**Windscreen wiper linkage, spare part for a passenger car**

**Who and why**
- Garages need it when joints and pivots wear out. It turns the old motor's rotation into the swing of two wiper arms.
- Sold without motor, arms, nuts or bolts.
- 20,000 a year; factory cost at most €16.

**What it must fit** (mm; x toward the passenger's side, z along the motor shaft)

| Point | Position | Axis |
|---|---|---|
| Driver's arm seat, small end | −111, 13, 90 | −0.23, 0.14, 0.96 |
| Passenger's arm seat, small end | 428, 26, 123 | 0.07, 0.21, 0.98 |
| Body bolt, driver's side | −145, 7, 51 | as driver's arm |
| Body bolt, passenger's side | 460, 20, 94 | as passenger's arm |
| Body bolt, middle | 212, 39, −14 | 0, −0.5, 0.87 |
| Motor shaft at motor face | 182, −50, 10 | 0, 0, 1 |

- Arm seats: ISO 9704, 12 mm spindle, 1:3 cone, M8.
- Body bolts: M6 in 11 mm sleeves.
- Motor: three M6 screws on a 50.8 mm circle, heads 6 mm high; gear case 70 mm across. Shaft: toothed 1:3 cone, 8.6 mm at its tip, which stands 16 mm off the face; M8 nut 8 mm high.
- Motor duty: 45 and 65 rpm, 5 N m running, 25 N m stalled.

**Targets**
- Sweep 70 to 90° (driver), 80 to 100° (passenger), both the same way.
- At park, both arms at the end of their sweep within 5° of motor turn.
- 2.5 mm between moving and fixed parts, bearings apart.
- Spindle play at most 0.1 mm across and 0.3 mm along.
- Arms blocked by snow, motor stalled: it still wipes afterwards.
- One million wipes without regreasing.
- Rain, −30 to +80 °C; 120 h salt spray (ISO 9227) without red rust.
- Motor noise kept out of the body.
- At most 1.6 kg.

**Maker**
- Car-parts firm with machining, moulding, welding and press shops; suppliers forge, cast, sinter, extrude, cold-head, harden and coat.

---

**What a blocked arm does to the rods**

Wiping is light work: 5 N m on a 45 mm crank is 111 N in a rod. Snow sets the sizes. At mid-stroke the stalled motor gives 25 N m / 0.045 m = 556 N. Near reversal the rod's line passes close to the shaft and the force climbs. At 16.7 mm from the shaft, roughly 20 to 25° of crank before dead centre, it is 25 / 0.0167 = 1500 N. I size for 1500 N in either rod. The rod then meets the driver's lever at about 50°, so that spindle sees 1500 N × 70 mm × sin 50° = 80 N m; the passenger's sees about 70.

A rigid block still nearer dead centre gives more. Only the give of arms and mounts limits it, and a crank bent in snow leaves the driver without wipers. The peak force has to be measured with real arms frozen fast, up to dead centre, on a trial linkage too strong to yield, since the drawn crank would bend and hide the peak. Every part that cannot bear it must then be strengthened, within the 0.2 kg in hand.

**Getting two swings from one shaft**

The motor lies between the spindles, so two rods can leave one crank pin in opposite directions, and both arms reach their ends almost together. Both levers point to the motor's side, so the arms swing the same way.

Sweep follows from crank and lever: 2·asin(45/70) = 80° for the driver, 2·asin(45/65) = 88° for the passenger. A 35 mm crank with shorter levers would sweep as far, but raise the mid-stroke force to 714 N.

| Choice | Alternative | Why it loses |
|---|---|---|
| Two rods on one crank pin | One rod to the driver's lever, a second across to the passenger's | The passenger's arm sits behind four ball joints instead of two, and the second rod is about 520 mm long |
| Stiff frame on soft mounts | Motor and pivots bolted to the body separately | Soft mounts would have to carry 1500 N and let the pivots shift; hard ones pass on the noise |
| Bent tube as backbone | Long frame pressed from sheet | A large die for one car; a CNC bender needs none, which serves the €16 |
| Trough-shaped rod | Flat strip, 25.8 × 2 mm | Over 280 mm it buckles at π² × 210,000 × 17.2 / 280² = 455 N |

**A frame that keeps the rod forces to itself**

The tube's middle runs straight past the motor, 50 mm from its shaft, so a 70 mm gear case clears it by 5 mm. Bends of 26.5° and 29.5° lead to the pivots. The outer rod leaves the crank 59 mm above the tube's axis: 1500 N × 59 mm = 88 N m. A 20 × 1.5 mm tube has a modulus of 375 mm³, so it sees 235 MPa; S355 yields at 355. A 1 mm wall would see 326 MPa, with little left for the sideways share.

The motor bracket is 3 mm sheet. Its motor plate and its web both lie on the tube, 60° of bend apart, and both are welded, so the tilting motor works against a V rather than one seam. A tab on the web reaches the middle body bolt.

Each pivot housing combines barrel, mount ear and spigot in one aluminium casting. Zinc would weigh 2.4 times as much, against a 1.6 kg limit. Steel and aluminium are hard to weld together, so the tube is dented into shallow recesses on the spigots.

**Clearing the nut and the screw heads**

The crank's underside runs 9 mm over the motor plate, 3 mm above the screw heads. The driver's rod passes over the hub nut once a turn. An 8 mm joggle lifts the pin, which leaves about 5 mm there; without it the rod would strike the nut.

The price is bending. The outer ball stands 33.7 mm above the middle of the crank's hub end, so 1500 N gives 50.5 N m. On 24 × 6 mm (144 mm³) that is 350 MPa, right at yield. At 5 mm it would be about 500.

**Joints between spindles that splay**

The spindles splay by about 17.5°, so the rods need ball joints. The crank stud carries a 15 mm ball with a 12 mm ball above it. The open socket of the driver's rod has a 14.4 mm mouth and passes the outer ball freely before it snaps on to its own. The other three joints share one closed 12 mm socket, hence one mould.

**Spindles that neither knock nor rust in**

Two acetal bushes sit at the ends of each barrel, reamed once pressed in. PA6 would swell in the wet and could close so tight a fit. The shorter passenger's barrel is the worse: 1500 N at the ball puts 1500 × 46.7 / 26.8 = 2600 N on the lower bush, or 18 MPa on 12 × 12 mm. An O-ring at the top keeps rain out. A wave washer presses with about 50 N and takes up the end float, so nothing knocks at reversal. The spindle's collar meets the lower washer after 0.2 mm, before the wave is flat.

The spindle's waist is 10.2 mm: 80 N m gives 384 MPa of shear, so the steel must be hardened.

**How each piece is made at 20,000 a year**

| Piece | Material | Process, and what it asks |
|---|---|---|
| Frame tube | S355, zinc plated | CNC bent; one bend radius (60 mm), straight ends |
| Motor bracket | S355, zinc plated | Progressive die; one thickness, inner bend radius 3 mm |
| Housings (2) | Aluminium A380 | Pressure die cast, reamed; draft, ribs in place of lumps |
| Spindles (2) | 23MnB4, zinc plated | Cold headed, teeth and thread rolled, hardened except the foot's tip, ground |
| Levers (2), crank | S355, zinc plated | Stamped; metal left round the rivets; crank's cone bored |
| Ball studs (2), double stud | 23MnB4, yellow zinc | Headed, turned, balls and necks hardened; soft shank to rivet |
| Rods (2) | S355, zinc coated | Blanked and pressed; sloping walls, long ramps |
| Sockets (3 closed, 1 open) | Acetal | Moulded round the rod eyes; 4 % undercut |
| Mounts (2 at the ears, 1 at the tab) | EPDM | Compression moulded; groove strips from the mould |

Bought: four 12 × 14 × 12 mm bushes, their bores left at 11.8 mm for reaming, two 12 × 1.5 mm O-rings, four flat washers, the top ones in steps of 0.1 mm, two wave washers and two wire snap rings.

**Order of assembly**

1. Weld the bracket to the tube, then plate them.
2. Rivet studs into levers and crank, and levers on to spindles.
3. Press the bushes into the housings and ream them. Put wave and lower washers on the spindles, grease them and slide them in. Add O-ring, a top washer picked for the end float, and snap ring.
4. Push the spigots into the tube and crimp, with a fixture holding both spindle axes to the motor plate.
5. Mould the sockets on the rods and grease the seats. Snap the open one on to the crank stud first, then the closed ones.
6. Push in the mounts.

**Check against the brief**

| Target | Verdict |
|---|---|
| Fit to car, arms and motor | Met as drawn: all six points within 1 mm of the brief's; motor holes 6.6 mm on a 50.8 mm circle; arm seats with M8 × 9.5 thread, 1:3 cone, 8.55 mm at its tip, 36 teeth |
| Sweep | Met: 80° (70 to 90° asked) and 88° (80 to 100°) |
| Park within 5° | To be tested; estimated at 2° |
| 2.5 mm clearance | Met: 3 mm at the screw heads, the tightest place; levers about 5 mm off the frame |
| Spindle play, 0.1 mm across and 0.3 mm along | Met by the sums; binding, hot and wet, is to be tested. A standard bush, pressed in, would leave 0.07 to 0.14 mm on the plated journal. Reamed to 12.00 to 12.03 mm, the bushes leave 0.04 to 0.09 mm on a journal of 11.94 to 11.96 mm. End float is 0.2 mm as drawn, but could reach 0.5 mm with top washers of one thickness. Picked for each pivot to leave 0.1 to 0.2 mm, and at most 0.05 mm off in thickness, they hold it to 0.25 mm, at the cost of a measurement; the wave washer takes it up |
| Blocked arms | Missed as drawn: a rigid block near dead centre gives more than 1500 N. The crank is at yield at 1500 N and starts to bend for good above it; one edge of the lever yields, and its ball may set by 0.1 mm; the motor plate may yield locally at its screws; the spigots are estimated at 150 MPa, where A380 yields at 160 |
| One million wipes | To be tested |
| Rain, heat and cold, salt | To be tested; zinc on the plain steel, stainless springs, and aluminium, rubber and plastics elsewhere |
| Noise | To be tested; rubber at all three bolts |
| 1.6 kg | To be weighed again: 1.4 kg as drawn, but strengthening for the snow load comes on top |
| €16 | Not costed. Served by bends without a press die, one mould for three sockets, one stud for both levers and bought bushes |

The crank and the levers have nothing in hand. Thicker plate would help, but would add mass.

The model that follows doesn't have the strengthening for the snow load, which waits for the measured peak force. That, the costing and the open tests, the bushes' trial for binding among them, hold up its release.

design.py (build123d, millimetres) builds the pieces and their assembly, and ends with product, the parts list, where each made piece names the folder of its shop programs. Its other words: bodies: what moves as one, the first standing still; joins: how the copies of a body hold; joints: a tree, each at 0 in the pose drawn; after: joints that move first; loops: pins that close a linkage; order: each copy with the way it comes from, and how far; show: about six seconds of the product at work; stands: false if it is held, hung or bolted down; hosted: borne by the machine named in part_of; part_of: the larger machine; yearly: how many are made in a year; spec: the ratings, loads, sizes and flows of such a product; turn: leaves its place by turning.

FILE: design.py
"""Windscreen wiper linkage: a tube frame with two pivots, which one crank drives through two rods.

Frame axes: x along the middle of the tube from the driver's side, z along the motor shaft toward the spindle tips.
"""
import math
from types import SimpleNamespace

from build123d import *


# A rod's ramp is rows of (distance from the ball, share of the trough formed, sink of its rim).
# The driver's rims rise near the lever as the trough is formed; the passenger's rims dip near the crank.
PLAIN_RAMP = [(13, 0, 0), (19, 0.15, 0), (25, 0.5, 0), (31, 0.85, 0), (37, 1, 0)]
CENTRED_RAMP = [(13, 0, 0), (19, 0.15, -0.5), (25, 0.5, -1.5), (31, 0.85, -2.5), (37, 1, -3)]
DIPPED_RAMP = [(13, 0, 0), (22, 0.3, 0), (31, 0.8, 0), (40, 0.75, 1.2), (49, 0.65, 2), (58, 0.8, 1.2), (67, 1, 0)]

# The two sides: the tube's leg, then housing and lever, then the rod with its ramps at crank and lever.
DRIVER = SimpleNamespace(
    name="Driver", n=1, corner=Pos(0, 0, 0), lean=-8, bend=26.5, leg=84,
    spigot=39.5, barrel=54, reach=42, seat=39, lever=70,
    rod=280, deep=11, ball=15, ramps=(PLAIN_RAMP, CENTRED_RAMP))
PASSENGER = SimpleNamespace(
    name="Passenger", n=2, corner=Pos(253, 0, 0) * Rot(0, 0, 180), lean=12, bend=29.5, leg=169,
    spigot=33.5, barrel=41, reach=34, seat=28.5, lever=65,
    rod=240, deep=9.5, ball=12, ramps=(DIPPED_RAMP, PLAIN_RAMP))
SIDES = (DRIVER, PASSENGER)

# Tube, and the dents that hold it on the spigots
TUBE_D, TUBE_BEND_R = 20, 60
TUBE_WALL = 1.5
BORE_R = TUBE_D / 2 - TUBE_WALL
SPIGOT_R, CRIMP_L = BORE_R - 0.15, 30  # the spigot slides in freely, then the crimp closes the bore on to it
DENT_DEEP, DENT_SPREAD, DISH_R, DISH_DEEP = 1.6, 25, 16, 0.6
DENT_WALL, SAG_AT, SAG_R, SAG_DEEP = 1.3, 18.5, 15, 0.7  # inside, where the wall also sags between the dents
LONG_DENT_AT, LONG_DENT_L, LONG_DENT_R, ROUND_DENT_AT, ROUND_DENT_R = 12.5, 8, 1.8, 25, 5

# Housing: z along the spindle from the barrel's lever end, x toward the tube
BARREL_D, DRAFT, CORE_DRAFT, CAST_R = 20.5, 1.5, 3, 0.8
SPIGOT_Z, SPIGOT_ROOT = 30, 29.5
SPIGOT_L, POCKET_W, POCKETS = 35, 5, [(0.5, 4), (7, 27.5), (31, 35.5)]  # narrow, so that thick flanges carry the rod's moment
RECESS_FROM, RECESS_TO, RECESS_W, RECESS_FLOOR = 5.9, 28.9, 10.8, 5.5  # the dents lock in this shallow recess
NECK_W, NECK_END, NECK_KNEE, KNEE_OUT, RIB, WEB = 18, 11.5, 21, 10.5, 2.8, 3
EAR_W, EAR_TIP, EAR_TIP_W, EAR_DEEP, EAR_NOSE, GUSSET_Z = 34, 12.5, 29, 7.5, 2.5, 10
EAR_T, EAR_WALL, EAR_HOLE, EAR_MOUTH, HOLLOW_W = 4, 2.25, 20, 17, 17

# Rubber mounts
EAR_MOUNT_D, TAB_MOUNT_D, MOUNT_FLANGE, MOUNT_BORE = 29, 23, 4.2, 13
TAB_MOUNT_UNDER, MOUNT_WAIST = 20, 10  # the waist grips the sleeve of the car's M6 bolt

# Spindle, with the arm seat of ISO 9704: cone 1:3 over the tooth tips, tip 8.6, 37 +-3 teeth, M8
JOURNAL_D, WAIST_FROM, WAIST_D, WAIST_L = 11.95, 6.5, 10.2, 3
CONE_TIP_D, CONE_TAPER, CONE_L, TEETH, TOOTH_H = 8.55, 3, 7.5, 36, 0.36
CONE_FROM, CONE_BASE_D = WAIST_FROM + WAIST_L, CONE_TIP_D + CONE_L / CONE_TAPER
THREAD_D, THREAD_L, TIP_CHAMFER = 8, 9.5, 0.8
FOOT_HOLE, FOOT_D = 11, 11.1  # the foot's hard knurl is pressed into the lever and swells there as it is riveted
SHOULDER_D, SHOULDER_H = 15, 1.2  # the collar that the lever is riveted against
FOOT_HEAD_D, HEAD_H = 13.5, 1.5

# Bought parts of the spindle bearing, and their seats in the barrel
SHAFT_D, BUSH_D, BUSH_L, BUSH_PRESS, STEP_D = 12, 14, 12, 0.04, 13  # each bush is pressed home on a step, then reamed to the shaft's size
CORD, GLAND_D, GLAND_L, LEAD_IN, LEAD_ANGLE = 1.5, 14.6, 2.2, 0.6, 30  # the O-ring is squeezed by an eighth
WASHER_D, WASHER_T, TOP_WASHER_D, TOP_WASHER_T = 20, 0.5, 18, 1
END_FLOAT = 0.2  # then the collar meets the washer, so the wave washer round it is never pressed flat
WAVE_T, WAVE_H = 0.35, SHOULDER_H + END_FLOAT  # pressed down from 1.87 free, it pushes with 50 N
RING_WIRE, RING_GAP, RING_GROOVE_R, RING_GROOVE_D = 1, 3, 0.6, 11  # DIN 7993 A12
RING_Z, LEVER_Z = TOP_WASHER_T + RING_WIRE / 2, -WASHER_T - WAVE_H

# Levers and crank
PLATE_T, PLATE_W, LEVER_TIP_R, K_FACTOR = 4, 21, 9, 0.38
CRANK_R, CRANK_W, CRANK_T, CRANK_CORNER, JOGGLE_ANGLE, JOGGLE_FROM = 45, 24, 6, 7, 30, 14
JOGGLE = 8
HUB_D, HUB_CONE_L = 8.4, 4.5  # plain seat 1:3 for the motor's toothed cone, whose 8.6 tip stops 2 under the M8 nut

# Ball studs and sockets
SHANK_D, CRANK_SHANK_D, HEAD_RATIO, COLLAR_OVER, COVE_R, BALL_TOP = 8, 11, 1.5, 0.25, 1.5, 4.5
BALL_D, BALL_Z, NECK_D, INNER_Z, INNER_NECK_D = 12, 8, 7.5, 10, 10
BALL_PLAY = 0.02  # the ball's zinc fills this, so the greased seat has no play
MOUTH, SOCKET_WALL = 0.96, 1.6  # the mouth is this share of the seat
SOCKET_RIM, SOCKET_H, CAP_D, CAP_H = 7, 3.5, 13, 8.5

# Rods
ROD_T, TROUGH_R, TROUGH_ANGLE, EYE_RIM = 2, 5, 82, 11

# Bracket: heights run up the web from the tube's axis, reaches out from it along the tab
SHEET_T, WEB_ANGLE, RIM_ANGLE, PLATE_Z = 3, 60, 45, TUBE_D / 2  # plate and web both lie on the tube
BRACKET_FROM, UPSTAND_FROM, BRACKET_TO, PLATE_TOE = 84, 172, 230, 30
WEB_LOW, WEB_HIGH, TAB_HEIGHT, RIM_W = 2, 13, 32.5, 5
BEADS_X, BEAD_FROM, BEAD_TO, BEAD_W, BEAD_H = (192, 217), 1, 23, 9, 2
TAB_MOUNT_X, TAB_MOUNT_REACH, LIP_X, LIP_REACH, LIP_W, LIP_L, LIP_BAR, TAB_SHOULDER = 212, 26.5, 214, 44, 26, 5, 3.5, 9
TAB_HOLE, TAB_BRIDGE = 14, 3  # a bridge under the mount's flange shuts its eye off from the window
MOTOR_X, MOTOR_Y = 182, -50
MOTOR_HOLE, MOTOR_PCD, MOTOR_SCREW, MOTOR_LAND = 26, 50.8, 6.6, 34
CRANK_GAP = 9  # the crank on the motor's shaft passes over the heads of the M6 screws

HANGING_HUB, HANGING_ANGLE = Vector(250, -22.5, 60), 162
WORKING_HUB = Vector(MOTOR_X, MOTOR_Y, PLATE_Z + SHEET_T + CRANK_GAP)
FRAME = Pos(0, 0, 95.1) * Rot(0, 0, 90) * Rot(135, 0, 0)

ON_BASE = (Align.CENTER, Align.CENTER, Align.MIN)
OUTWARD = (Align.MIN, Align.CENTER)


def sin(degrees):
    return math.sin(math.radians(degrees))


def cos(degrees):
    return math.cos(math.radians(degrees))


def tan(degrees):
    return math.tan(math.radians(degrees))


def outline(corners):
    """A face from corners (x, y) or (x, y, radius)."""
    face = Face(Wire.make_polygon([c[:2] for c in corners]))
    for x, y, radius in (c for c in corners if len(c) == 3):
        face = face.fillet_2d(radius, [face.vertices().sort_by_distance((x, y, 0))[0]])
    return face if face.normal_at().Z > 0 else -face


def allowance(angle, t):
    """The flat length of a bend whose inner radius is the thickness."""
    return math.radians(abs(angle)) * (1 + K_FACTOR) * t


def folded(sheet, t, bends):
    """Folds a flat sheet, outermost bend first. A bend (a, b, angle) begins on the line a-b and turns what lies to its left."""
    for a, b, angle in bends:
        line = Plane(a, x_dir=Vector(b) - Vector(a), z_dir=(0, 0, 1))
        zone = line * Box(math.dist(a, b), allowance(angle, t), t, align=Align.MIN)
        axis = Axis((*a, 2 * t), line.x_dir) if angle > 0 else Axis((*a, -t), -line.x_dir)
        roots = (sheet & zone).faces().group_by(Axis(a, line.y_dir))[0]
        fixed, flange = sorted((sheet - zone).solids(), key=lambda solid: solid.distance_to(roots[0]))
        flange = flange.translate(-allowance(angle, t) * line.y_dir).rotate(axis, abs(angle))
        sheet = fixed + [Solid.revolve(root, abs(angle), axis) for root in roots] + flange
    return sheet


def tube_end(side):
    """An end of the tube, with x into it."""
    return side.corner * Rot(side.lean, 0, 0) * Rot(0, side.bend, 0) * Pos(-side.leg, 0, 0)


def spigot(side):
    """The same place within its housing."""
    return Pos(0, 0, SPIGOT_Z) * Rot(0, side.spigot, 0) * Pos(SPIGOT_ROOT, 0, 0)


TUBE_PATH = [place.position for place in (tube_end(DRIVER), DRIVER.corner, PASSENGER.corner, tube_end(PASSENGER))]


def make_plain_tube():
    with BuildPart() as tube:
        with BuildLine():
            FilletPolyline(TUBE_PATH, radius=TUBE_BEND_R)
        with BuildSketch(Plane(tube_end(DRIVER) * Rot(0, 90, 0))):
            Circle(TUBE_D / 2)
            Circle(BORE_R, mode=Mode.SUBTRACT)
        sweep()
    return tube.part


def dents(grow):
    """Two long dents and a round one on each face of a tube end, larger by grow."""
    with BuildPart() as nose:
        with BuildSketch():
            SlotCenterToCenter(LONG_DENT_L, 2 * (LONG_DENT_R + grow))
            split(bisect_by=Plane.XZ)
        revolve(axis=Axis.X)
    floor = TUBE_D / 2 - DENT_DEEP
    long_dent = Pos(LONG_DENT_AT, floor + LONG_DENT_R, 0) * nose.part
    round_dent = Pos(ROUND_DENT_AT, floor + ROUND_DENT_R, 0) * Solid.make_sphere(ROUND_DENT_R + grow)
    pattern = ((-DENT_SPREAD, long_dent), (DENT_SPREAD, long_dent), (0, round_dent))
    return [Rot(face + turn, 0, 0) * dent for face in (0, 180) for turn, dent in pattern]


def make_tube():
    inside = Rot(0, 90, 0) * Cylinder(BORE_R + TUBE_WALL / 2, SPIGOT_L, align=ON_BASE)
    sag = Pos(SAG_AT, BORE_R - SAG_DEEP + SAG_R, 0) * Solid.make_sphere(SAG_R)
    bulges = [inside & dent for dent in (*dents(DENT_WALL), sag, Rot(180, 0, 0) * sag)]
    closed = Rot(0, 90, 0) * (Cylinder(BORE_R + TUBE_WALL / 2, CRIMP_L, align=ON_BASE) - Cylinder(SPIGOT_R, CRIMP_L, align=ON_BASE))
    dish = Pos(ROUND_DENT_AT, TUBE_D / 2 - DISH_DEEP + DISH_R, 0) * Solid.make_sphere(DISH_R)
    with BuildPart() as tube:
        add(make_plain_tube())
        with Locations([tube_end(side) for side in SIDES]):
            add(closed)
            add(bulges)
            add([*dents(0), dish, Rot(180, 0, 0) * dish], mode=Mode.SUBTRACT)
    return tube.part


# The bracket's flat: the motor plate, then along y the web, the tab and its lip
WEB_BEND = (TUBE_D / 2 - SHEET_T - (PLATE_Z - SHEET_T) * cos(WEB_ANGLE)) / sin(WEB_ANGLE)
WEB_ROOT = WEB_BEND + allowance(WEB_ANGLE, SHEET_T)
WEB_0 = WEB_ROOT + (PLATE_Z - SHEET_T) * sin(WEB_ANGLE) - WEB_BEND * cos(WEB_ANGLE)
TAB_BEND = WEB_0 + TAB_HEIGHT - 2 * SHEET_T
TAB_ROOT = TAB_BEND + allowance(90, SHEET_T)
TAB_0 = TAB_ROOT - TUBE_D / 2 - 2 * SHEET_T
LIP_BEND = TAB_0 + LIP_REACH - 2 * SHEET_T
LIP_FROM, LIP_TO, LIP_END = LIP_X - LIP_W / 2, LIP_X + LIP_W / 2, LIP_BEND + allowance(90, SHEET_T) + LIP_L
RELIEF = 1.8
RIM_BEND, RIM_FROM, RIM_TO = BRACKET_TO + RELIEF, WEB_ROOT + RELIEF, TAB_BEND - RELIEF
RIM_END = RIM_BEND + allowance(RIM_ANGLE, SHEET_T) + RIM_W
BRACKET_OUTLINE = [
    (BRACKET_FROM, WEB_0 + WEB_LOW, 2), (BRACKET_FROM, -PLATE_TOE, 5),
    (MOTOR_X - MOTOR_LAND / 2, MOTOR_Y - MOTOR_LAND, 15), (BRACKET_TO, MOTOR_Y - MOTOR_LAND, 30),
    (BRACKET_TO, RIM_FROM, 1.5), (RIM_END, RIM_FROM, 4.5), (RIM_END, RIM_TO, 2), (BRACKET_TO, RIM_TO, 1.5), (BRACKET_TO, TAB_ROOT + RELIEF, 5),
    (LIP_TO, LIP_BEND - RELIEF, 5), (LIP_TO, LIP_END, 3), (LIP_FROM, LIP_END, 3), (LIP_FROM, LIP_BEND - RELIEF, 1.5),
    (LIP_FROM - TAB_SHOULDER, LIP_BEND - RELIEF, 3), (UPSTAND_FROM, TAB_ROOT + RELIEF, 3), (UPSTAND_FROM, WEB_0 + WEB_HIGH, 2)]
BRACKET_BENDS = [
    ((LIP_FROM, LIP_BEND), (LIP_TO, LIP_BEND), 90),
    ((UPSTAND_FROM, TAB_BEND), (BRACKET_TO, TAB_BEND), 90),
    ((RIM_BEND, RIM_TO), (RIM_BEND, RIM_FROM), RIM_ANGLE),
    ((BRACKET_FROM, WEB_BEND), (BRACKET_TO, WEB_BEND), -WEB_ANGLE)]
MOTOR_SCREWS = [(MOTOR_X + MOTOR_PCD / 2 * cos(a), MOTOR_Y + MOTOR_PCD / 2 * sin(a)) for a in (30, 150, 270)]
BEADS = [(x, WEB_0 + (BEAD_FROM + BEAD_TO) / 2) for x in BEADS_X]
TAB_EYE = (TAB_MOUNT_X, TAB_0 + TAB_MOUNT_REACH)
WINDOW_FROM = TAB_EYE[1] + TAB_HOLE / 2 + TAB_BRIDGE
WINDOW = [(x, y, SHEET_T / 2) for x, y in ((LIP_FROM + LIP_BAR, LIP_END - LIP_BAR), (LIP_FROM + LIP_BAR, WINDOW_FROM),
                                           (LIP_TO - LIP_BAR, WINDOW_FROM), (LIP_TO - LIP_BAR, LIP_END - LIP_BAR))]


def make_bracket():
    with BuildPart() as flat:
        with BuildSketch():
            add(outline(BRACKET_OUTLINE))
            add(outline(WINDOW), mode=Mode.SUBTRACT)
            with Locations(TAB_EYE):
                Circle(TAB_HOLE / 2, mode=Mode.SUBTRACT)
            with Locations((MOTOR_X, MOTOR_Y)):
                Circle(MOTOR_HOLE / 2, mode=Mode.SUBTRACT)
            with Locations(MOTOR_SCREWS):
                Circle(MOTOR_SCREW / 2, mode=Mode.SUBTRACT)
        extrude(amount=SHEET_T)
        for z, mode in ((SHEET_T, Mode.ADD), (0, Mode.SUBTRACT)):  # beads
            with BuildSketch(Plane.XY.offset(z)):
                with Locations(BEADS):
                    SlotOverall(BEAD_TO - BEAD_FROM, BEAD_W, rotation=90)
            extrude(amount=BEAD_H, taper=45, mode=mode)
            fillet(flat.edges().filter_by_position(Axis.Z, z + BEAD_H - 0.01, z + BEAD_H + 0.01), SHEET_T)
    return folded(flat.part, SHEET_T, BRACKET_BENDS)


def ear_cores(side):
    """What is cored out of the ear: the hollow of the gusset, the recess for the mount and the fork."""
    rim, knee = side.seat + EAR_DEEP, side.reach - EAR_W / 2
    with BuildPart() as cores:
        with BuildSketch(Plane.XY.offset(rim)):
            with Locations((-knee, 0)):
                RectangleRounded(knee - BARREL_D / 2 - 0.5, HOLLOW_W, 2, align=OUTWARD)
        extrude(amount=GUSSET_Z - rim, taper=DRAFT)
        split(bisect_by=Plane((-knee, 0, side.seat + EAR_T), z_dir=(side.seat - GUSSET_Z, 0, knee)))
        recess = (rim, EAR_DEEP - EAR_T, EAR_W - 2 * EAR_WALL, EAR_TIP_W - 2 * EAR_WALL)
        fork = (side.seat + EAR_T, EAR_T, EAR_HOLE, EAR_MOUTH)
        for z, deep, d, mouth in (recess, fork):
            with BuildSketch(Plane.XY.offset(z)):
                with Locations((-side.reach, 0)):
                    Circle(d / 2)
                    Rectangle(2 * EAR_TIP, mouth, align=(Align.MAX, Align.CENTER))
            extrude(amount=-deep, taper=DRAFT)
    return cores.part


def make_casting(side):
    """A housing before it is bored."""
    rim, tip, knee = side.seat + EAR_DEEP, side.reach + EAR_TIP, side.reach - EAR_W / 2
    on_spigot = Pos(0, SPIGOT_Z) * Rot(0, 0, -side.spigot)
    back, front, bend = [(on_spigot * Pos(at)).position for at in ((SPIGOT_ROOT, -NECK_END / 2), (SPIGOT_ROOT, NECK_END / 2), (NECK_KNEE, KNEE_OUT))]
    with BuildPart() as housing:
        # forked ear with its gusset
        with BuildSketch(Plane.XZ):
            add(outline([(0, GUSSET_Z), (0, side.barrel), (-tip, side.barrel),
                         (-tip, side.seat + EAR_NOSE, 1.5), (-side.reach, side.seat), (-knee, side.seat, 2)]))
        extrude(amount=EAR_W, both=True, taper=DRAFT)
        with BuildSketch():
            half = [(0, BARREL_D / 2 - 0.2), (-side.reach, EAR_W / 2 + 0.5, 20), (-tip - 1, EAR_TIP_W / 2)]
            add(outline(half + [(x, -y, *radius) for x, y, *radius in reversed(half)]))
        extrude(amount=side.barrel, mode=Mode.INTERSECT)
        low = housing.edges().filter_by_position(Axis.Z, 0, side.seat - 3)
        fillet([edge for edge in low if abs(edge.center().Y) > BARREL_D / 2 and edge.center().X < -1], CAST_R)
        add(ear_cores(side), mode=Mode.SUBTRACT)
        # neck
        with BuildSketch(Plane.XZ) as neck:
            Polygon((0, back.Y), back, front, bend, (0, bend.Y + bend.X * tan(side.spigot)), align=None)
        extrude(amount=NECK_W / 2, both=True, taper=DRAFT)
        split(bisect_by=Plane.XY.offset(rim), keep=Keep.BOTTOM)
        # spigot with a pointed nose
        with BuildSketch(Plane(spigot(side))):
            nose = SPIGOT_L + (SPIGOT_R - 1) * tan(side.spigot)
            Polygon((-RIB, 0), (nose, 0), (nose, 1), (SPIGOT_L, SPIGOT_R), (-1, SPIGOT_R), align=None)
        revolve(axis=Axis.X.located(spigot(side)))
        # recess for the dents, on both faces
        with BuildPart(mode=Mode.SUBTRACT) as recess:
            with BuildSketch(Plane.XZ.offset(RECESS_FLOOR)):
                with Locations(on_spigot * Pos(SPIGOT_ROOT + RECESS_FROM, 0)):
                    RectangleRounded(RECESS_TO - RECESS_FROM, RECESS_W, CAST_R + 0.2, align=OUTWARD)
            extrude(amount=SPIGOT_R, taper=-CORE_DRAFT)
            fillet(recess.edges().group_by(Axis.Y)[-1], CAST_R)
            mirror(about=Plane.XZ)
        # pockets on both faces: two between the neck's ribs, three along the spigot
        with BuildPart(mode=Mode.SUBTRACT) as pockets:
            with BuildSketch(Plane.XZ.offset(WEB / 2)) as floors:
                add(neck.sketch_local)
                split(bisect_by=Plane.XZ.offset(-rim))
                offset(amount=-RIB, kind=Kind.INTERSECTION)
                with Locations(on_spigot):
                    Rectangle(SPIGOT_ROOT, RIB, align=OUTWARD, mode=Mode.SUBTRACT)
                    for start, end in POCKETS:
                        with Locations((SPIGOT_ROOT + start, 0)):
                            Rectangle(end - start, POCKET_W, align=OUTWARD)
                fillet(floors.vertices(), CAST_R + 0.2)
            extrude(amount=NECK_W / 2, taper=-CORE_DRAFT)
            fillet(pockets.edges().group_by(Axis.Y)[-1], CAST_R)
            mirror(about=Plane.XZ)
        # barrel
        with BuildSketch(Plane.XZ):
            top = BARREL_D / 2 - (side.barrel - rim) * tan(DRAFT)
            Polygon((0, 0), (BARREL_D / 2, 0), (BARREL_D / 2, rim), (top, side.barrel), (0, side.barrel), align=None)
        revolve()
    return housing.part


def make_housing(side):
    """Bored from the lever's end: bush seat, step, bush seat, and the O-ring's gland with its lead-in."""
    gland = side.barrel - GLAND_L
    bore = [(BUSH_D, 0), (BUSH_D, BUSH_L), (STEP_D, BUSH_L), (STEP_D, gland - BUSH_L), (BUSH_D, gland - BUSH_L), (BUSH_D, gland),
            (GLAND_D, gland), (GLAND_D, side.barrel - LEAD_IN), (GLAND_D + 2 * LEAD_IN * tan(LEAD_ANGLE), side.barrel)]
    with BuildPart() as housing:
        add(make_casting(side))
        with BuildSketch(Plane.XZ):
            Polygon((0, 0), *[(d / 2, z) for d, z in bore], (0, side.barrel), align=None)
        revolve(mode=Mode.SUBTRACT)
    return housing.part

def make_mount(top_d, groove_d, groove, under_d):
    with BuildPart() as mount:
        with BuildSketch(Plane.XZ):
            top, under = -MOUNT_FLANGE, groove + MOUNT_FLANGE
            add(outline([(MOUNT_BORE / 2, top, 0.7), (top_d / 2, top, 0.7), (top_d / 2, 0, 0.5), (groove_d / 2, 0), (groove_d / 2, groove),
                         (under_d / 2, groove, 0.5), (under_d / 2, under, 0.7), (MOUNT_BORE / 2, under, 0.7),
                         (MOUNT_WAIST / 2, groove), (MOUNT_WAIST / 2, 0)]))
        revolve()
    return mount.part


def make_ear_mount():
    return make_mount(EAR_MOUNT_D, EAR_HOLE, EAR_T, EAR_MOUNT_D)


def make_tab_mount():
    return make_mount(TAB_MOUNT_D, TAB_HOLE, SHEET_T, TAB_MOUNT_UNDER)


def rivet_head(d, under):
    with BuildPart() as head:
        with Locations((0, 0, under - HEAD_H)):
            Cylinder(d / 2, HEAD_H, align=ON_BASE)
        fillet(head.edges().sort_by(Axis.Z)[0], 1)
    return head.part

def make_spindle(side):
    foot, collar, cone = LEVER_Z - PLATE_T, LEVER_Z + SHOULDER_H, side.barrel + CONE_FROM
    cone_end = cone + CONE_L
    tip = cone_end + THREAD_L
    with BuildPart() as spindle:
        for d, z in ((CONE_BASE_D, cone), (CONE_TIP_D, cone_end)):  # toothed cone
            star = [(d / 2 - TOOTH_H * (k % 2), 180 * k / TEETH) for k in range(2 * TEETH)]
            with BuildSketch(Plane.XY.offset(z)):
                Polygon([(r * cos(a), r * sin(a)) for r, a in star], align=None)
        loft(ruled=True)
        with BuildSketch(Plane.XZ):
            add(outline([(0, foot), (FOOT_D / 2, foot), (FOOT_D / 2, LEVER_Z), (SHOULDER_D / 2, LEVER_Z), (SHOULDER_D / 2, collar),
                         (JOURNAL_D / 2, collar), (JOURNAL_D / 2, side.barrel + WAIST_FROM), (WAIST_D / 2, cone), (0, cone)]))
            add(outline([(0, cone_end), (THREAD_D / 2, cone_end), (THREAD_D / 2, tip - TIP_CHAMFER), (THREAD_D / 2 - TIP_CHAMFER, tip), (0, tip)]))
            with Locations((RING_GROOVE_D / 2 + RING_GROOVE_R, side.barrel + RING_Z)):
                Circle(RING_GROOVE_R, mode=Mode.SUBTRACT)
        revolve()
        add(rivet_head(FOOT_HEAD_D, foot))
    return spindle.part


def lever_outline(side):
    half, end = PLATE_W / 2, side.lever + LEVER_TIP_R
    return [(-half, -half, 2), (half, -half, 20), (end, -LEVER_TIP_R, 8.5), (end, LEVER_TIP_R, 8.5), (half, half, 20), (-half, half, 2)]


def make_lever(side):
    with BuildPart() as lever:
        with BuildSketch():
            add(outline(lever_outline(side)))
            Circle(FOOT_HOLE / 2, mode=Mode.SUBTRACT)
            with Locations((side.lever, 0)):
                Circle(SHANK_D / 2, mode=Mode.SUBTRACT)
        extrude(amount=PLATE_T)
    return lever.part


# The crank's flat
JOGGLE_SLOPE = (JOGGLE - 3 * CRANK_T * (1 - cos(JOGGLE_ANGLE))) / sin(JOGGLE_ANGLE)
JOGGLE_BACK = JOGGLE_FROM + allowance(JOGGLE_ANGLE, CRANK_T) + JOGGLE_SLOPE
CRANK_FLAT = CRANK_R + 2 * allowance(JOGGLE_ANGLE, CRANK_T) + JOGGLE_SLOPE * (1 - cos(JOGGLE_ANGLE)) - 3 * CRANK_T * sin(JOGGLE_ANGLE)
CRANK_OUTLINE = [(x + u * CRANK_W / 2, v * CRANK_W / 2, CRANK_CORNER) for x, u, v in ((0, -1, -1), (CRANK_FLAT, 1, -1), (CRANK_FLAT, 1, 1), (0, -1, 1))]
CRANK_BENDS = [((x, CRANK_W / 2), (x, -CRANK_W / 2), angle) for x, angle in ((JOGGLE_BACK, -JOGGLE_ANGLE), (JOGGLE_FROM, JOGGLE_ANGLE))]
HUB_MOUTH = HUB_D + HUB_CONE_L / CONE_TAPER


def make_crank():
    with BuildPart() as flat:
        with BuildSketch():
            add(outline(CRANK_OUTLINE))
            Circle(HUB_D / 2, mode=Mode.SUBTRACT)
            with Locations((CRANK_FLAT, 0)):
                Circle(CRANK_SHANK_D / 2, mode=Mode.SUBTRACT)
        extrude(amount=CRANK_T)
        Cone(HUB_MOUTH / 2, HUB_D / 2, HUB_CONE_L, align=ON_BASE, mode=Mode.SUBTRACT)
    return folded(flat.part, CRANK_T, CRANK_BENDS)


def to_neck(ball, neck):
    """From a ball's centre to the middle of the cove that forms its neck."""
    return math.sqrt((ball / 2 + COVE_R) ** 2 - (neck / 2 + COVE_R) ** 2)


# A stud's balls from its collar outward: diameter, height, neck under it
OUTER_Z = INNER_Z + to_neck(DRIVER.ball, NECK_D) + to_neck(BALL_D, NECK_D)
SINGLE = SimpleNamespace(shank=SHANK_D, plate=PLATE_T, balls=[(BALL_D, BALL_Z, NECK_D)])
DOUBLE = SimpleNamespace(shank=CRANK_SHANK_D, plate=CRANK_T, balls=[(DRIVER.ball, INNER_Z, INNER_NECK_D), (BALL_D, OUTER_Z, NECK_D)])


def stud_profile(balls):
    """Points (r, z, radius of the arc that leads there) from the flat top down to the collar's rim; coves count negative."""
    d, z, _ = balls[-1]
    points, cove = [(math.sqrt((d / 2) ** 2 - BALL_TOP ** 2), z + BALL_TOP, 0)], None
    for d, z, neck in reversed(balls):
        share = d / (d + 2 * COVE_R)
        if cove:
            points.append((cove[0] * share, z + (cove[1] - z) * share, -COVE_R))
        cove = (neck / 2 + COVE_R, z - to_neck(d, neck))
        points.append((cove[0] * share, z + (cove[1] - z) * share, d / 2))
    collar = cove[1] - COVE_R
    return points + [(cove[0], collar, -COVE_R), (d / 2 + COLLAR_OVER, collar, 0)]


def make_stud(kind):
    points = stud_profile(kind.balls)
    with BuildPart() as stud:
        with BuildSketch(Plane.XZ):
            with BuildLine():
                for a, b in zip(points, points[1:-1]):
                    RadiusArc(a[:2], b[:2], b[2])
                Polyline(points[-2][:2], points[-1][:2], (points[-1][0], 0), (kind.shank / 2, 0), (kind.shank / 2, -kind.plate),
                         (0, -kind.plate), (0, points[0][1]), points[0][:2])
            make_face()
        revolve()
        add(rivet_head(kind.shank * HEAD_RATIO, -kind.plate))
    return stud.part


def make_socket(ball, closed):
    seat = (ball + BALL_PLAY) / 2
    lip = seat * math.sqrt(1 - MOUTH ** 2)
    with BuildPart() as socket:
        with BuildSketch(Plane.XZ) as section:
            Rectangle((ball + SOCKET_RIM) / 2, 2 * SOCKET_H, align=OUTWARD)
            if closed:
                Rectangle(CAP_D / 2, CAP_H, align=Align.MIN)
            fillet(section.vertices().filter_by(lambda v: v.X > 0), 0.6)
            Circle(seat, mode=Mode.SUBTRACT)  # in a closed socket the room over the ball's flat stores grease
            for way in (-1,) if closed else (-1, 1):  # lead-in to the mouth
                add(outline([(0, way * lip), (seat * MOUTH, way * lip), (seat + 0.3, way * SOCKET_H), (0, way * SOCKET_H)]), mode=Mode.SUBTRACT)
            with Locations((ball / 2 + SOCKET_WALL, 0)):  # room of the rod's eye
                Rectangle(SOCKET_RIM, ROD_T, align=OUTWARD, mode=Mode.SUBTRACT)
        revolve()
    return socket.part


def trough_line(side, x, formed, sink, face, beyond=0):
    """Across a rod at x: wall, round bottom and wall, at the distance face from the middle of the strip."""
    angle = max(formed * TROUGH_ANGLE, 0.001)
    radius = TROUGH_R * TROUGH_ANGLE / angle
    wall = (side.deep - ROD_T / 2 - TROUGH_R * (1 - cos(TROUGH_ANGLE))) / sin(TROUGH_ANGLE)
    centre, r = sink + wall * sin(angle) - radius * cos(angle), radius + face
    knees = [Vector(x, way * r * sin(angle), centre + r * cos(angle)) for way in (-1, 1)]
    rims = [knee + Vector(0, way * cos(angle), -sin(angle)) * (wall + beyond) for knee, way in zip(knees, (-1, 1))]
    bottom = Edge.make_three_point_arc(knees[0], (x, 0, centre + r), knees[1]) if formed else Edge.make_line(*knees)
    return [Edge.make_line(rims[0], knees[0]), bottom, Edge.make_line(knees[1], rims[1])]


def trough_section(side, row):
    inner, outer = (trough_line(side, *row, face) for face in (-ROD_T / 2, ROD_T / 2))
    return Face(Wire([*inner, *outer, Edge.make_line(inner[0] @ 0, outer[0] @ 0), Edge.make_line(inner[2] @ 1, outer[2] @ 1)]))


def rod_rows(side):
    """The rows of both ramps, measured from the crank's ball."""
    crank, lever = side.ramps
    return crank, [(side.rod - x, formed, sink) for x, formed, sink in lever]


def make_rod(side):
    ramps = [[trough_section(side, row) for row in rows] for rows in rod_rows(side)]
    (flat, *_), (far, *_) = (rows[0] for rows in rod_rows(side))
    half = ramps[0][0].bounding_box().max.Y
    with BuildPart() as rod:
        for sections in (*ramps, [ramp[-1] for ramp in ramps]):
            loft(sections)
        with BuildSketch():
            for x, root, ball in ((0, flat, side.ball), (side.rod, far, BALL_D)):
                eye = (ball + EYE_RIM) / 2
                add(outline([(x, -eye), (root, -half), (root, half), (x, eye)]))
                with Locations((x, 0)):
                    Circle(eye)
                    Circle(ball / 2 + SOCKET_WALL, mode=Mode.SUBTRACT)
        extrude(amount=ROD_T / 2, both=True)
    return rod.part


def make_bush():
    with BuildPart() as bush:
        Cylinder((BUSH_D + BUSH_PRESS) / 2, BUSH_L, align=ON_BASE)
        Hole(SHAFT_D / 2)
        chamfer(bush.edges().filter_by(GeomType.CIRCLE), 0.2)
    return bush.part


def make_washer(d, t):
    with BuildPart() as washer:
        Cylinder(d / 2, t, align=ON_BASE)
        Hole(SHAFT_D / 2 + 0.03)
    return washer.part


def make_wave_washer():
    wave = (WAVE_H - WAVE_T) / 2
    rims = [Edge.make_spline([(r * cos(a), r * sin(a), wave + wave * cos(3 * a)) for a in range(0, 360, 10)], periodic=True)
            for r in (SHOULDER_D / 2 + 0.1, WASHER_D / 2)]
    with BuildPart() as washer:
        extrude(Face.make_surface_from_curves(*rims), amount=WAVE_T, dir=(0, 0, 1))
    return washer.part


def make_o_ring():
    with BuildPart() as ring:
        Torus((SHAFT_D + CORD) / 2, CORD / 2)
    return ring.part


def make_snap_ring():
    with BuildPart() as ring:
        Torus(SHAFT_D / 2, RING_WIRE / 2, major_angle=360 - math.degrees(2 * math.asin(RING_GAP / SHAFT_D)))
    return ring.part


# Where things lie
FLIP = Rot(180, 0, 0)
CRANK = FRAME * Pos(HANGING_HUB) * Rot(0, 0, HANGING_ANGLE)
CRANK_PIN = CRANK * Pos(CRANK_R, 0, JOGGLE + CRANK_T)
TAB_MOUNT = FRAME * Rot(-WEB_ANGLE, 0, 0) * Pos(TAB_MOUNT_X, TAB_HEIGHT, TAB_MOUNT_REACH) * Rot(90, 0, 0)


def way(place, x=0, y=0, z=0):
    """A direction of place, in the product's axes."""
    return (place * Pos(x, y, z)).position - place.position


def places(side, ball_z, hand):
    """Housing, lever, stud and both rod ends of one side; the rod's length sets the lever's angle."""
    housing = FRAME * tube_end(side) * spigot(side).inverse()
    ball = (CRANK_PIN * Pos(0, 0, ball_z)).position
    seen = (housing.inverse() * Pos(ball)).position - Vector(0, 0, LEVER_Z - PLATE_T - BALL_Z)
    opening = math.acos((seen.length ** 2 + side.lever ** 2 - side.rod ** 2) / (2 * side.lever * math.hypot(seen.X, seen.Y)))
    lever = housing * Rot(0, 0, math.degrees(math.atan2(seen.Y, seen.X) + hand * opening)) * Pos(0, 0, LEVER_Z - PLATE_T)
    stud = lever * Pos(side.lever, 0, 0) * FLIP
    along = (stud * Pos(0, 0, BALL_Z)).position - ball
    rod = Plane(ball, x_dir=along, z_dir=along.cross(way(housing, z=1)).cross(along)).location
    return SimpleNamespace(housing=housing, lever=lever, stud=stud, rod=rod, eye=rod * Pos(side.rod, 0, 0) * FLIP)


DRIVER.at, PASSENGER.at = places(DRIVER, INNER_Z, -1), places(PASSENGER, OUTER_Z, 1)

if __name__ == "__main__":
    ear_mount, stud, socket = make_ear_mount(), make_stud(SINGLE), make_socket(BALL_D, closed=True)
    bush, wave_washer, o_ring, snap_ring = make_bush(), make_wave_washer(), make_o_ring(), make_snap_ring()
    washer, top_washer = make_washer(WASHER_D, WASHER_T), make_washer(TOP_WASHER_D, TOP_WASHER_T)
    assembly = Compound(children=[
        FRAME * make_tube(),  # Frame tube-1
        FRAME * Pos(0, 0, PLATE_Z) * make_bracket(),  # Motor bracket-1
        DRIVER.at.housing * make_housing(DRIVER),  # Driver housing-1
        PASSENGER.at.housing * make_housing(PASSENGER),  # Passenger housing-1
        *[s.at.housing * Pos(-s.reach, 0, s.seat) * ear_mount for s in SIDES],  # Ear mount
        TAB_MOUNT * make_tab_mount(),  # Tab mount-1
        *[s.at.housing * Pos(0, 0, z) * bush for s in SIDES for z in (0, s.barrel - GLAND_L - BUSH_L)],  # Bush
        *[s.at.housing * Pos(0, 0, s.barrel - GLAND_L / 2) * o_ring for s in SIDES],  # O-ring
        *[s.at.housing * Pos(0, 0, -WASHER_T) * washer for s in SIDES],  # Washer
        *[s.at.housing * Pos(0, 0, s.barrel) * top_washer for s in SIDES],  # Top washer
        *[s.at.housing * Pos(0, 0, LEVER_Z) * wave_washer for s in SIDES],  # Wave washer
        *[s.at.housing * Pos(0, 0, s.barrel + RING_Z) * snap_ring for s in SIDES],  # Snap ring
        DRIVER.at.housing * make_spindle(DRIVER),  # Driver spindle-1
        PASSENGER.at.housing * make_spindle(PASSENGER),  # Passenger spindle-1
        DRIVER.at.lever * make_lever(DRIVER),  # Driver lever-1
        PASSENGER.at.lever * make_lever(PASSENGER),  # Passenger lever-1
        *[s.at.stud * stud for s in SIDES],  # Ball stud
        CRANK * make_crank(),  # Crank-1
        CRANK_PIN * make_stud(DOUBLE),  # Double ball stud-1
        DRIVER.at.rod * make_rod(DRIVER),  # Driver rod-1
        PASSENGER.at.rod * make_rod(PASSENGER),  # Passenger rod-1
        DRIVER.at.rod * make_socket(DRIVER.ball, closed=False),  # Open socket-1
        *[at * socket for at in (DRIVER.at.eye, PASSENGER.at.eye, PASSENGER.at.rod)],  # Closed socket
    ])


def made(folder, material, finish, **more):
    return {"folder": folder, "material": material, "finish": finish, **more}


def bought(name, material, finish, grams, **more):
    return {"bought": name, "material": material, "finish": finish, "grams": grams, **more}


def put(copy, come_from=None, travel=30):
    return {"put": [copy]} if come_from is None else {"put": [copy], "from": come_from, "travel": travel}


def pivot_steps(s):
    up, down = way(s.at.housing, z=1), way(s.at.housing, z=-1)
    return [{"group": f"{s.name} spindle", "steps": [
                put(f"{s.name} lever-1"), put(f"Ball stud-{s.n}", down), put(f"{s.name} spindle-1", up),
                put(f"Wave washer-{s.n}", up, 90), put(f"Washer-{s.n}", up, 90)]},
            {"group": f"{s.name} pivot", "steps": [
                put(f"{s.name} housing-1"), put(f"Bush-{2 * s.n - 1}", down), put(f"Bush-{2 * s.n}", up), put(f"@{s.name} spindle", down, 90),
                put(f"O-ring-{s.n}", up, 35), put(f"Top washer-{s.n}", up), put(f"Snap ring-{s.n}", up)]},
            put(f"@{s.name} pivot", way(FRAME * tube_end(s), x=-1), 50)]


def rod_group(s, crank_socket):
    # Each seat is greased before it is snapped on.
    return {"group": f"{s.name} rod", "steps": [
        put(f"{s.name} rod-1"), put(crank_socket, way(s.at.rod, z=1)), put(f"Closed socket-{s.n}", way(s.at.eye, z=1))]}


LIFT = WORKING_HUB - HANGING_HUB
PIN_AXIS, SOCKET_AXIS = way(CRANK, z=1), way(DRIVER.at.rod, z=1)
SQUARE = {"at": DRIVER.at.rod.position, "axis": SOCKET_AXIS.cross(PIN_AXIS), "angle": SOCKET_AXIS.get_angle(PIN_AXIS)}
BALL_TILT = [-25, 25]  # then the socket meets the stud's collar; wiping takes 9
STALL = 25  # N m of the motor, which runs at 5
BLOCKED = (80, 70)  # N m on each spindle when snow stalls it near reversal, where the crank's toggle puts 1500 N into the rod

product = {
    "name": "Windscreen wiper linkage",
    "yearly": 20000,
    "part_of": "car, whose wiper motor carries and turns the crank",
    "stands": False,  # bolted to the car through its three rubber mounts, which lie in no common plane
    "pieces": {
        "Frame tube": made("frame_tube", "structural steel S355", "zinc steel", set=True),
        "Motor bracket": made("motor_bracket", "structural steel S355", "zinc steel"),
        "Driver housing": made("driver_housing", "aluminium A380", "cast aluminium"),
        "Passenger housing": made("passenger_housing", "aluminium A380", "cast aluminium"),
        "Ear mount": made("ear_mount", "rubber EPDM", "black rubber"),
        "Tab mount": made("tab_mount", "rubber EPDM", "black rubber"),
        "Driver spindle": made("driver_spindle", "bolt steel 23MnB4", "zinc steel", set=True),
        "Passenger spindle": made("passenger_spindle", "bolt steel 23MnB4", "zinc steel", set=True),
        "Driver lever": made("driver_lever", "structural steel S355", "zinc steel"),
        "Passenger lever": made("passenger_lever", "structural steel S355", "zinc steel"),
        "Crank": made("crank", "structural steel S355", "zinc steel"),
        "Ball stud": made("ball_stud", "bolt steel 23MnB4", "yellow zinc steel", set=True),
        "Double ball stud": made("double_ball_stud", "bolt steel 23MnB4", "yellow zinc steel", set=True),
        "Driver rod": made("driver_rod", "structural steel S355", "zinc steel"),
        "Passenger rod": made("passenger_rod", "structural steel S355", "zinc steel"),
        "Closed socket": made("closed_socket", "acetal (POM)", "black plastic"),
        "Open socket": made("open_socket", "acetal (POM)", "black plastic"),
        "Bush": bought("plain bush 12 x 14 x 12, plastic, bore left at 11.8 for reaming", "acetal (POM) with solid lubricant", "dark grey plastic", 0.7),
        "O-ring": {"bought": "ORING 12x1.5", "material": "rubber NBR"},
        "Washer": bought("shim ring 12 x 20 x 0.5, steel", "steel strip, cold rolled", "zinc steel", 0.8),
        "Top washer": bought("shim ring 12 x 18 x 1, steel, DIN 988", "steel strip, cold rolled", "zinc steel", 1.1),  # picked for the end float, in steps of 0.1
        "Wave washer": bought("wave spring washer 15 x 20 x 0.35, for 15 mm shaft, 50 N", "stainless spring steel 301", "steel", 0.4, flexible=True),
        "Snap ring": bought("round wire snap ring DIN 7993 A12, on a shaft 12, wire 1", "stainless spring steel 301", "blackened steel", 0.2, flexible=True),
    },
    "bodies": {
        "frame": ["Frame tube-1"],
        "crank": ["Crank-1", "Double ball stud-1"],
        **{f"{s.name} spindle": [f"{s.name} spindle-1", f"{s.name} lever-1", f"Ball stud-{s.n}", f"Snap ring-{s.n}", f"Wave washer-{s.n}"]
           for s in SIDES},
        "Driver rod": ["Driver rod-1", "Open socket-1", "Closed socket-1"],
        "Passenger rod": ["Passenger rod-1", "Closed socket-2", "Closed socket-3"],
    },
    "joins": [
        ["Motor bracket-1", "Frame tube-1", "weld"],  # three MIG stitches of 20 along the web and two along the plate; the beads are left undrawn
        ["Tab mount-1", "Motor bracket-1", "snap"],
        ["Double ball stud-1", "Crank-1", "stake"],
        ["Open socket-1", "Driver rod-1", "overmould"],
        ["Closed socket-3", "Passenger rod-1", "overmould"],
        *[join for s in SIDES for join in (
            ["Frame tube-1", f"{s.name} housing-1", "crimp"],
            [f"Ear mount-{s.n}", f"{s.name} housing-1", "snap"],
            [f"Bush-{2 * s.n - 1}", f"{s.name} housing-1", "press"],
            [f"Bush-{2 * s.n}", f"{s.name} housing-1", "press"],
            [f"{s.name} spindle-1", f"{s.name} lever-1", "stake"],
            [f"Ball stud-{s.n}", f"{s.name} lever-1", "stake"],
            [f"Snap ring-{s.n}", f"{s.name} spindle-1", "snap"],
            [f"Closed socket-{s.n}", f"{s.name} rod-1", "overmould"])],
    ],
    "joints": [
        {"name": "crank", "type": "turn-slide", "on": "frame", "moves": "crank", "at": CRANK.position, "axis": way(FRAME, *LIFT.normalized()),
         "about": way(FRAME, z=1), "range": {"slide": [0, LIFT.length]}, "after": {"crank.slide": LIFT.length}, "hosted": True},
        *[{"name": f"{s.name} sweep", "type": "hinge", "on": "frame", "moves": f"{s.name} spindle",
           "at": s.at.housing.position, "axis": way(s.at.housing, z=1)} for s in SIDES],
        *[{"name": f"{s.name} ball", "type": "ball", "on": f"{s.name} spindle", "moves": f"{s.name} rod",
           "at": s.at.eye.position, "axis": way(s.at.stud, z=1), "range": BALL_TILT} for s in SIDES],
    ],
    "loops": [{"between": [f"{s.name} rod", "crank"], "type": "ball", "at": s.at.rod.position} for s in SIDES],
    "order": [
        put("Frame tube-1"),
        put("Motor bracket-1", way(FRAME, y=1, z=1), 60),
        *pivot_steps(DRIVER),  # a fixture holds both spindles to the motor plate while the tube is crimped
        *pivot_steps(PASSENGER),
        rod_group(DRIVER, "Open socket-1"),
        rod_group(PASSENGER, "Closed socket-3"),
        {"group": "crank", "steps": [put("Crank-1"), put("Double ball stud-1", PIN_AXIS), {**put("@Driver rod", PIN_AXIS), "turn": SQUARE}]},
        {"put": ["@crank"], "path": [way(DRIVER.at.eye, z=12), way(FRAME, y=-150)]},
        {**put("@Passenger rod", way(FRAME, y=-1), 150),
         "turn": {"at": (PASSENGER.at.rod * Pos(PASSENGER.rod / 2, 0, 0)).position, "axis": way(PASSENGER.at.rod, y=1), "angle": 6}},
        *[put(f"Ear mount-{s.n}", way(s.at.housing, x=-1)) for s in SIDES],
        put("Tab mount-1", way(TAB_MOUNT, z=-1)),
    ],
    "show": [
        {"move": {"crank.slide": LIFT.length, "crank.turn": 0}, "seconds": 1.5},
        {"move": {"crank.slide": LIFT.length, "crank.turn": 720}, "seconds": 4, "steady": True},
    ],
    "spec": {
        "work": [{"drive": "crank.turn", "by": "motor", "out": f"{s.name} sweep", "travel": sweep, "newtons": 5000, "rated": 1000 * STALL}
                 for s, sweep in zip(SIDES, (80, 88))],
        "loads": [{"joint": f"{s.name} sweep", "newton_metres": torque} for s, torque in zip(SIDES, BLOCKED)],
        "grams": 1400,
        "mates": [["Driver spindle-1", "M8"], ["Passenger spindle-1", "M8"], ["Motor bracket-1", f"PCD {MOTOR_PCD}"]],
    },
}
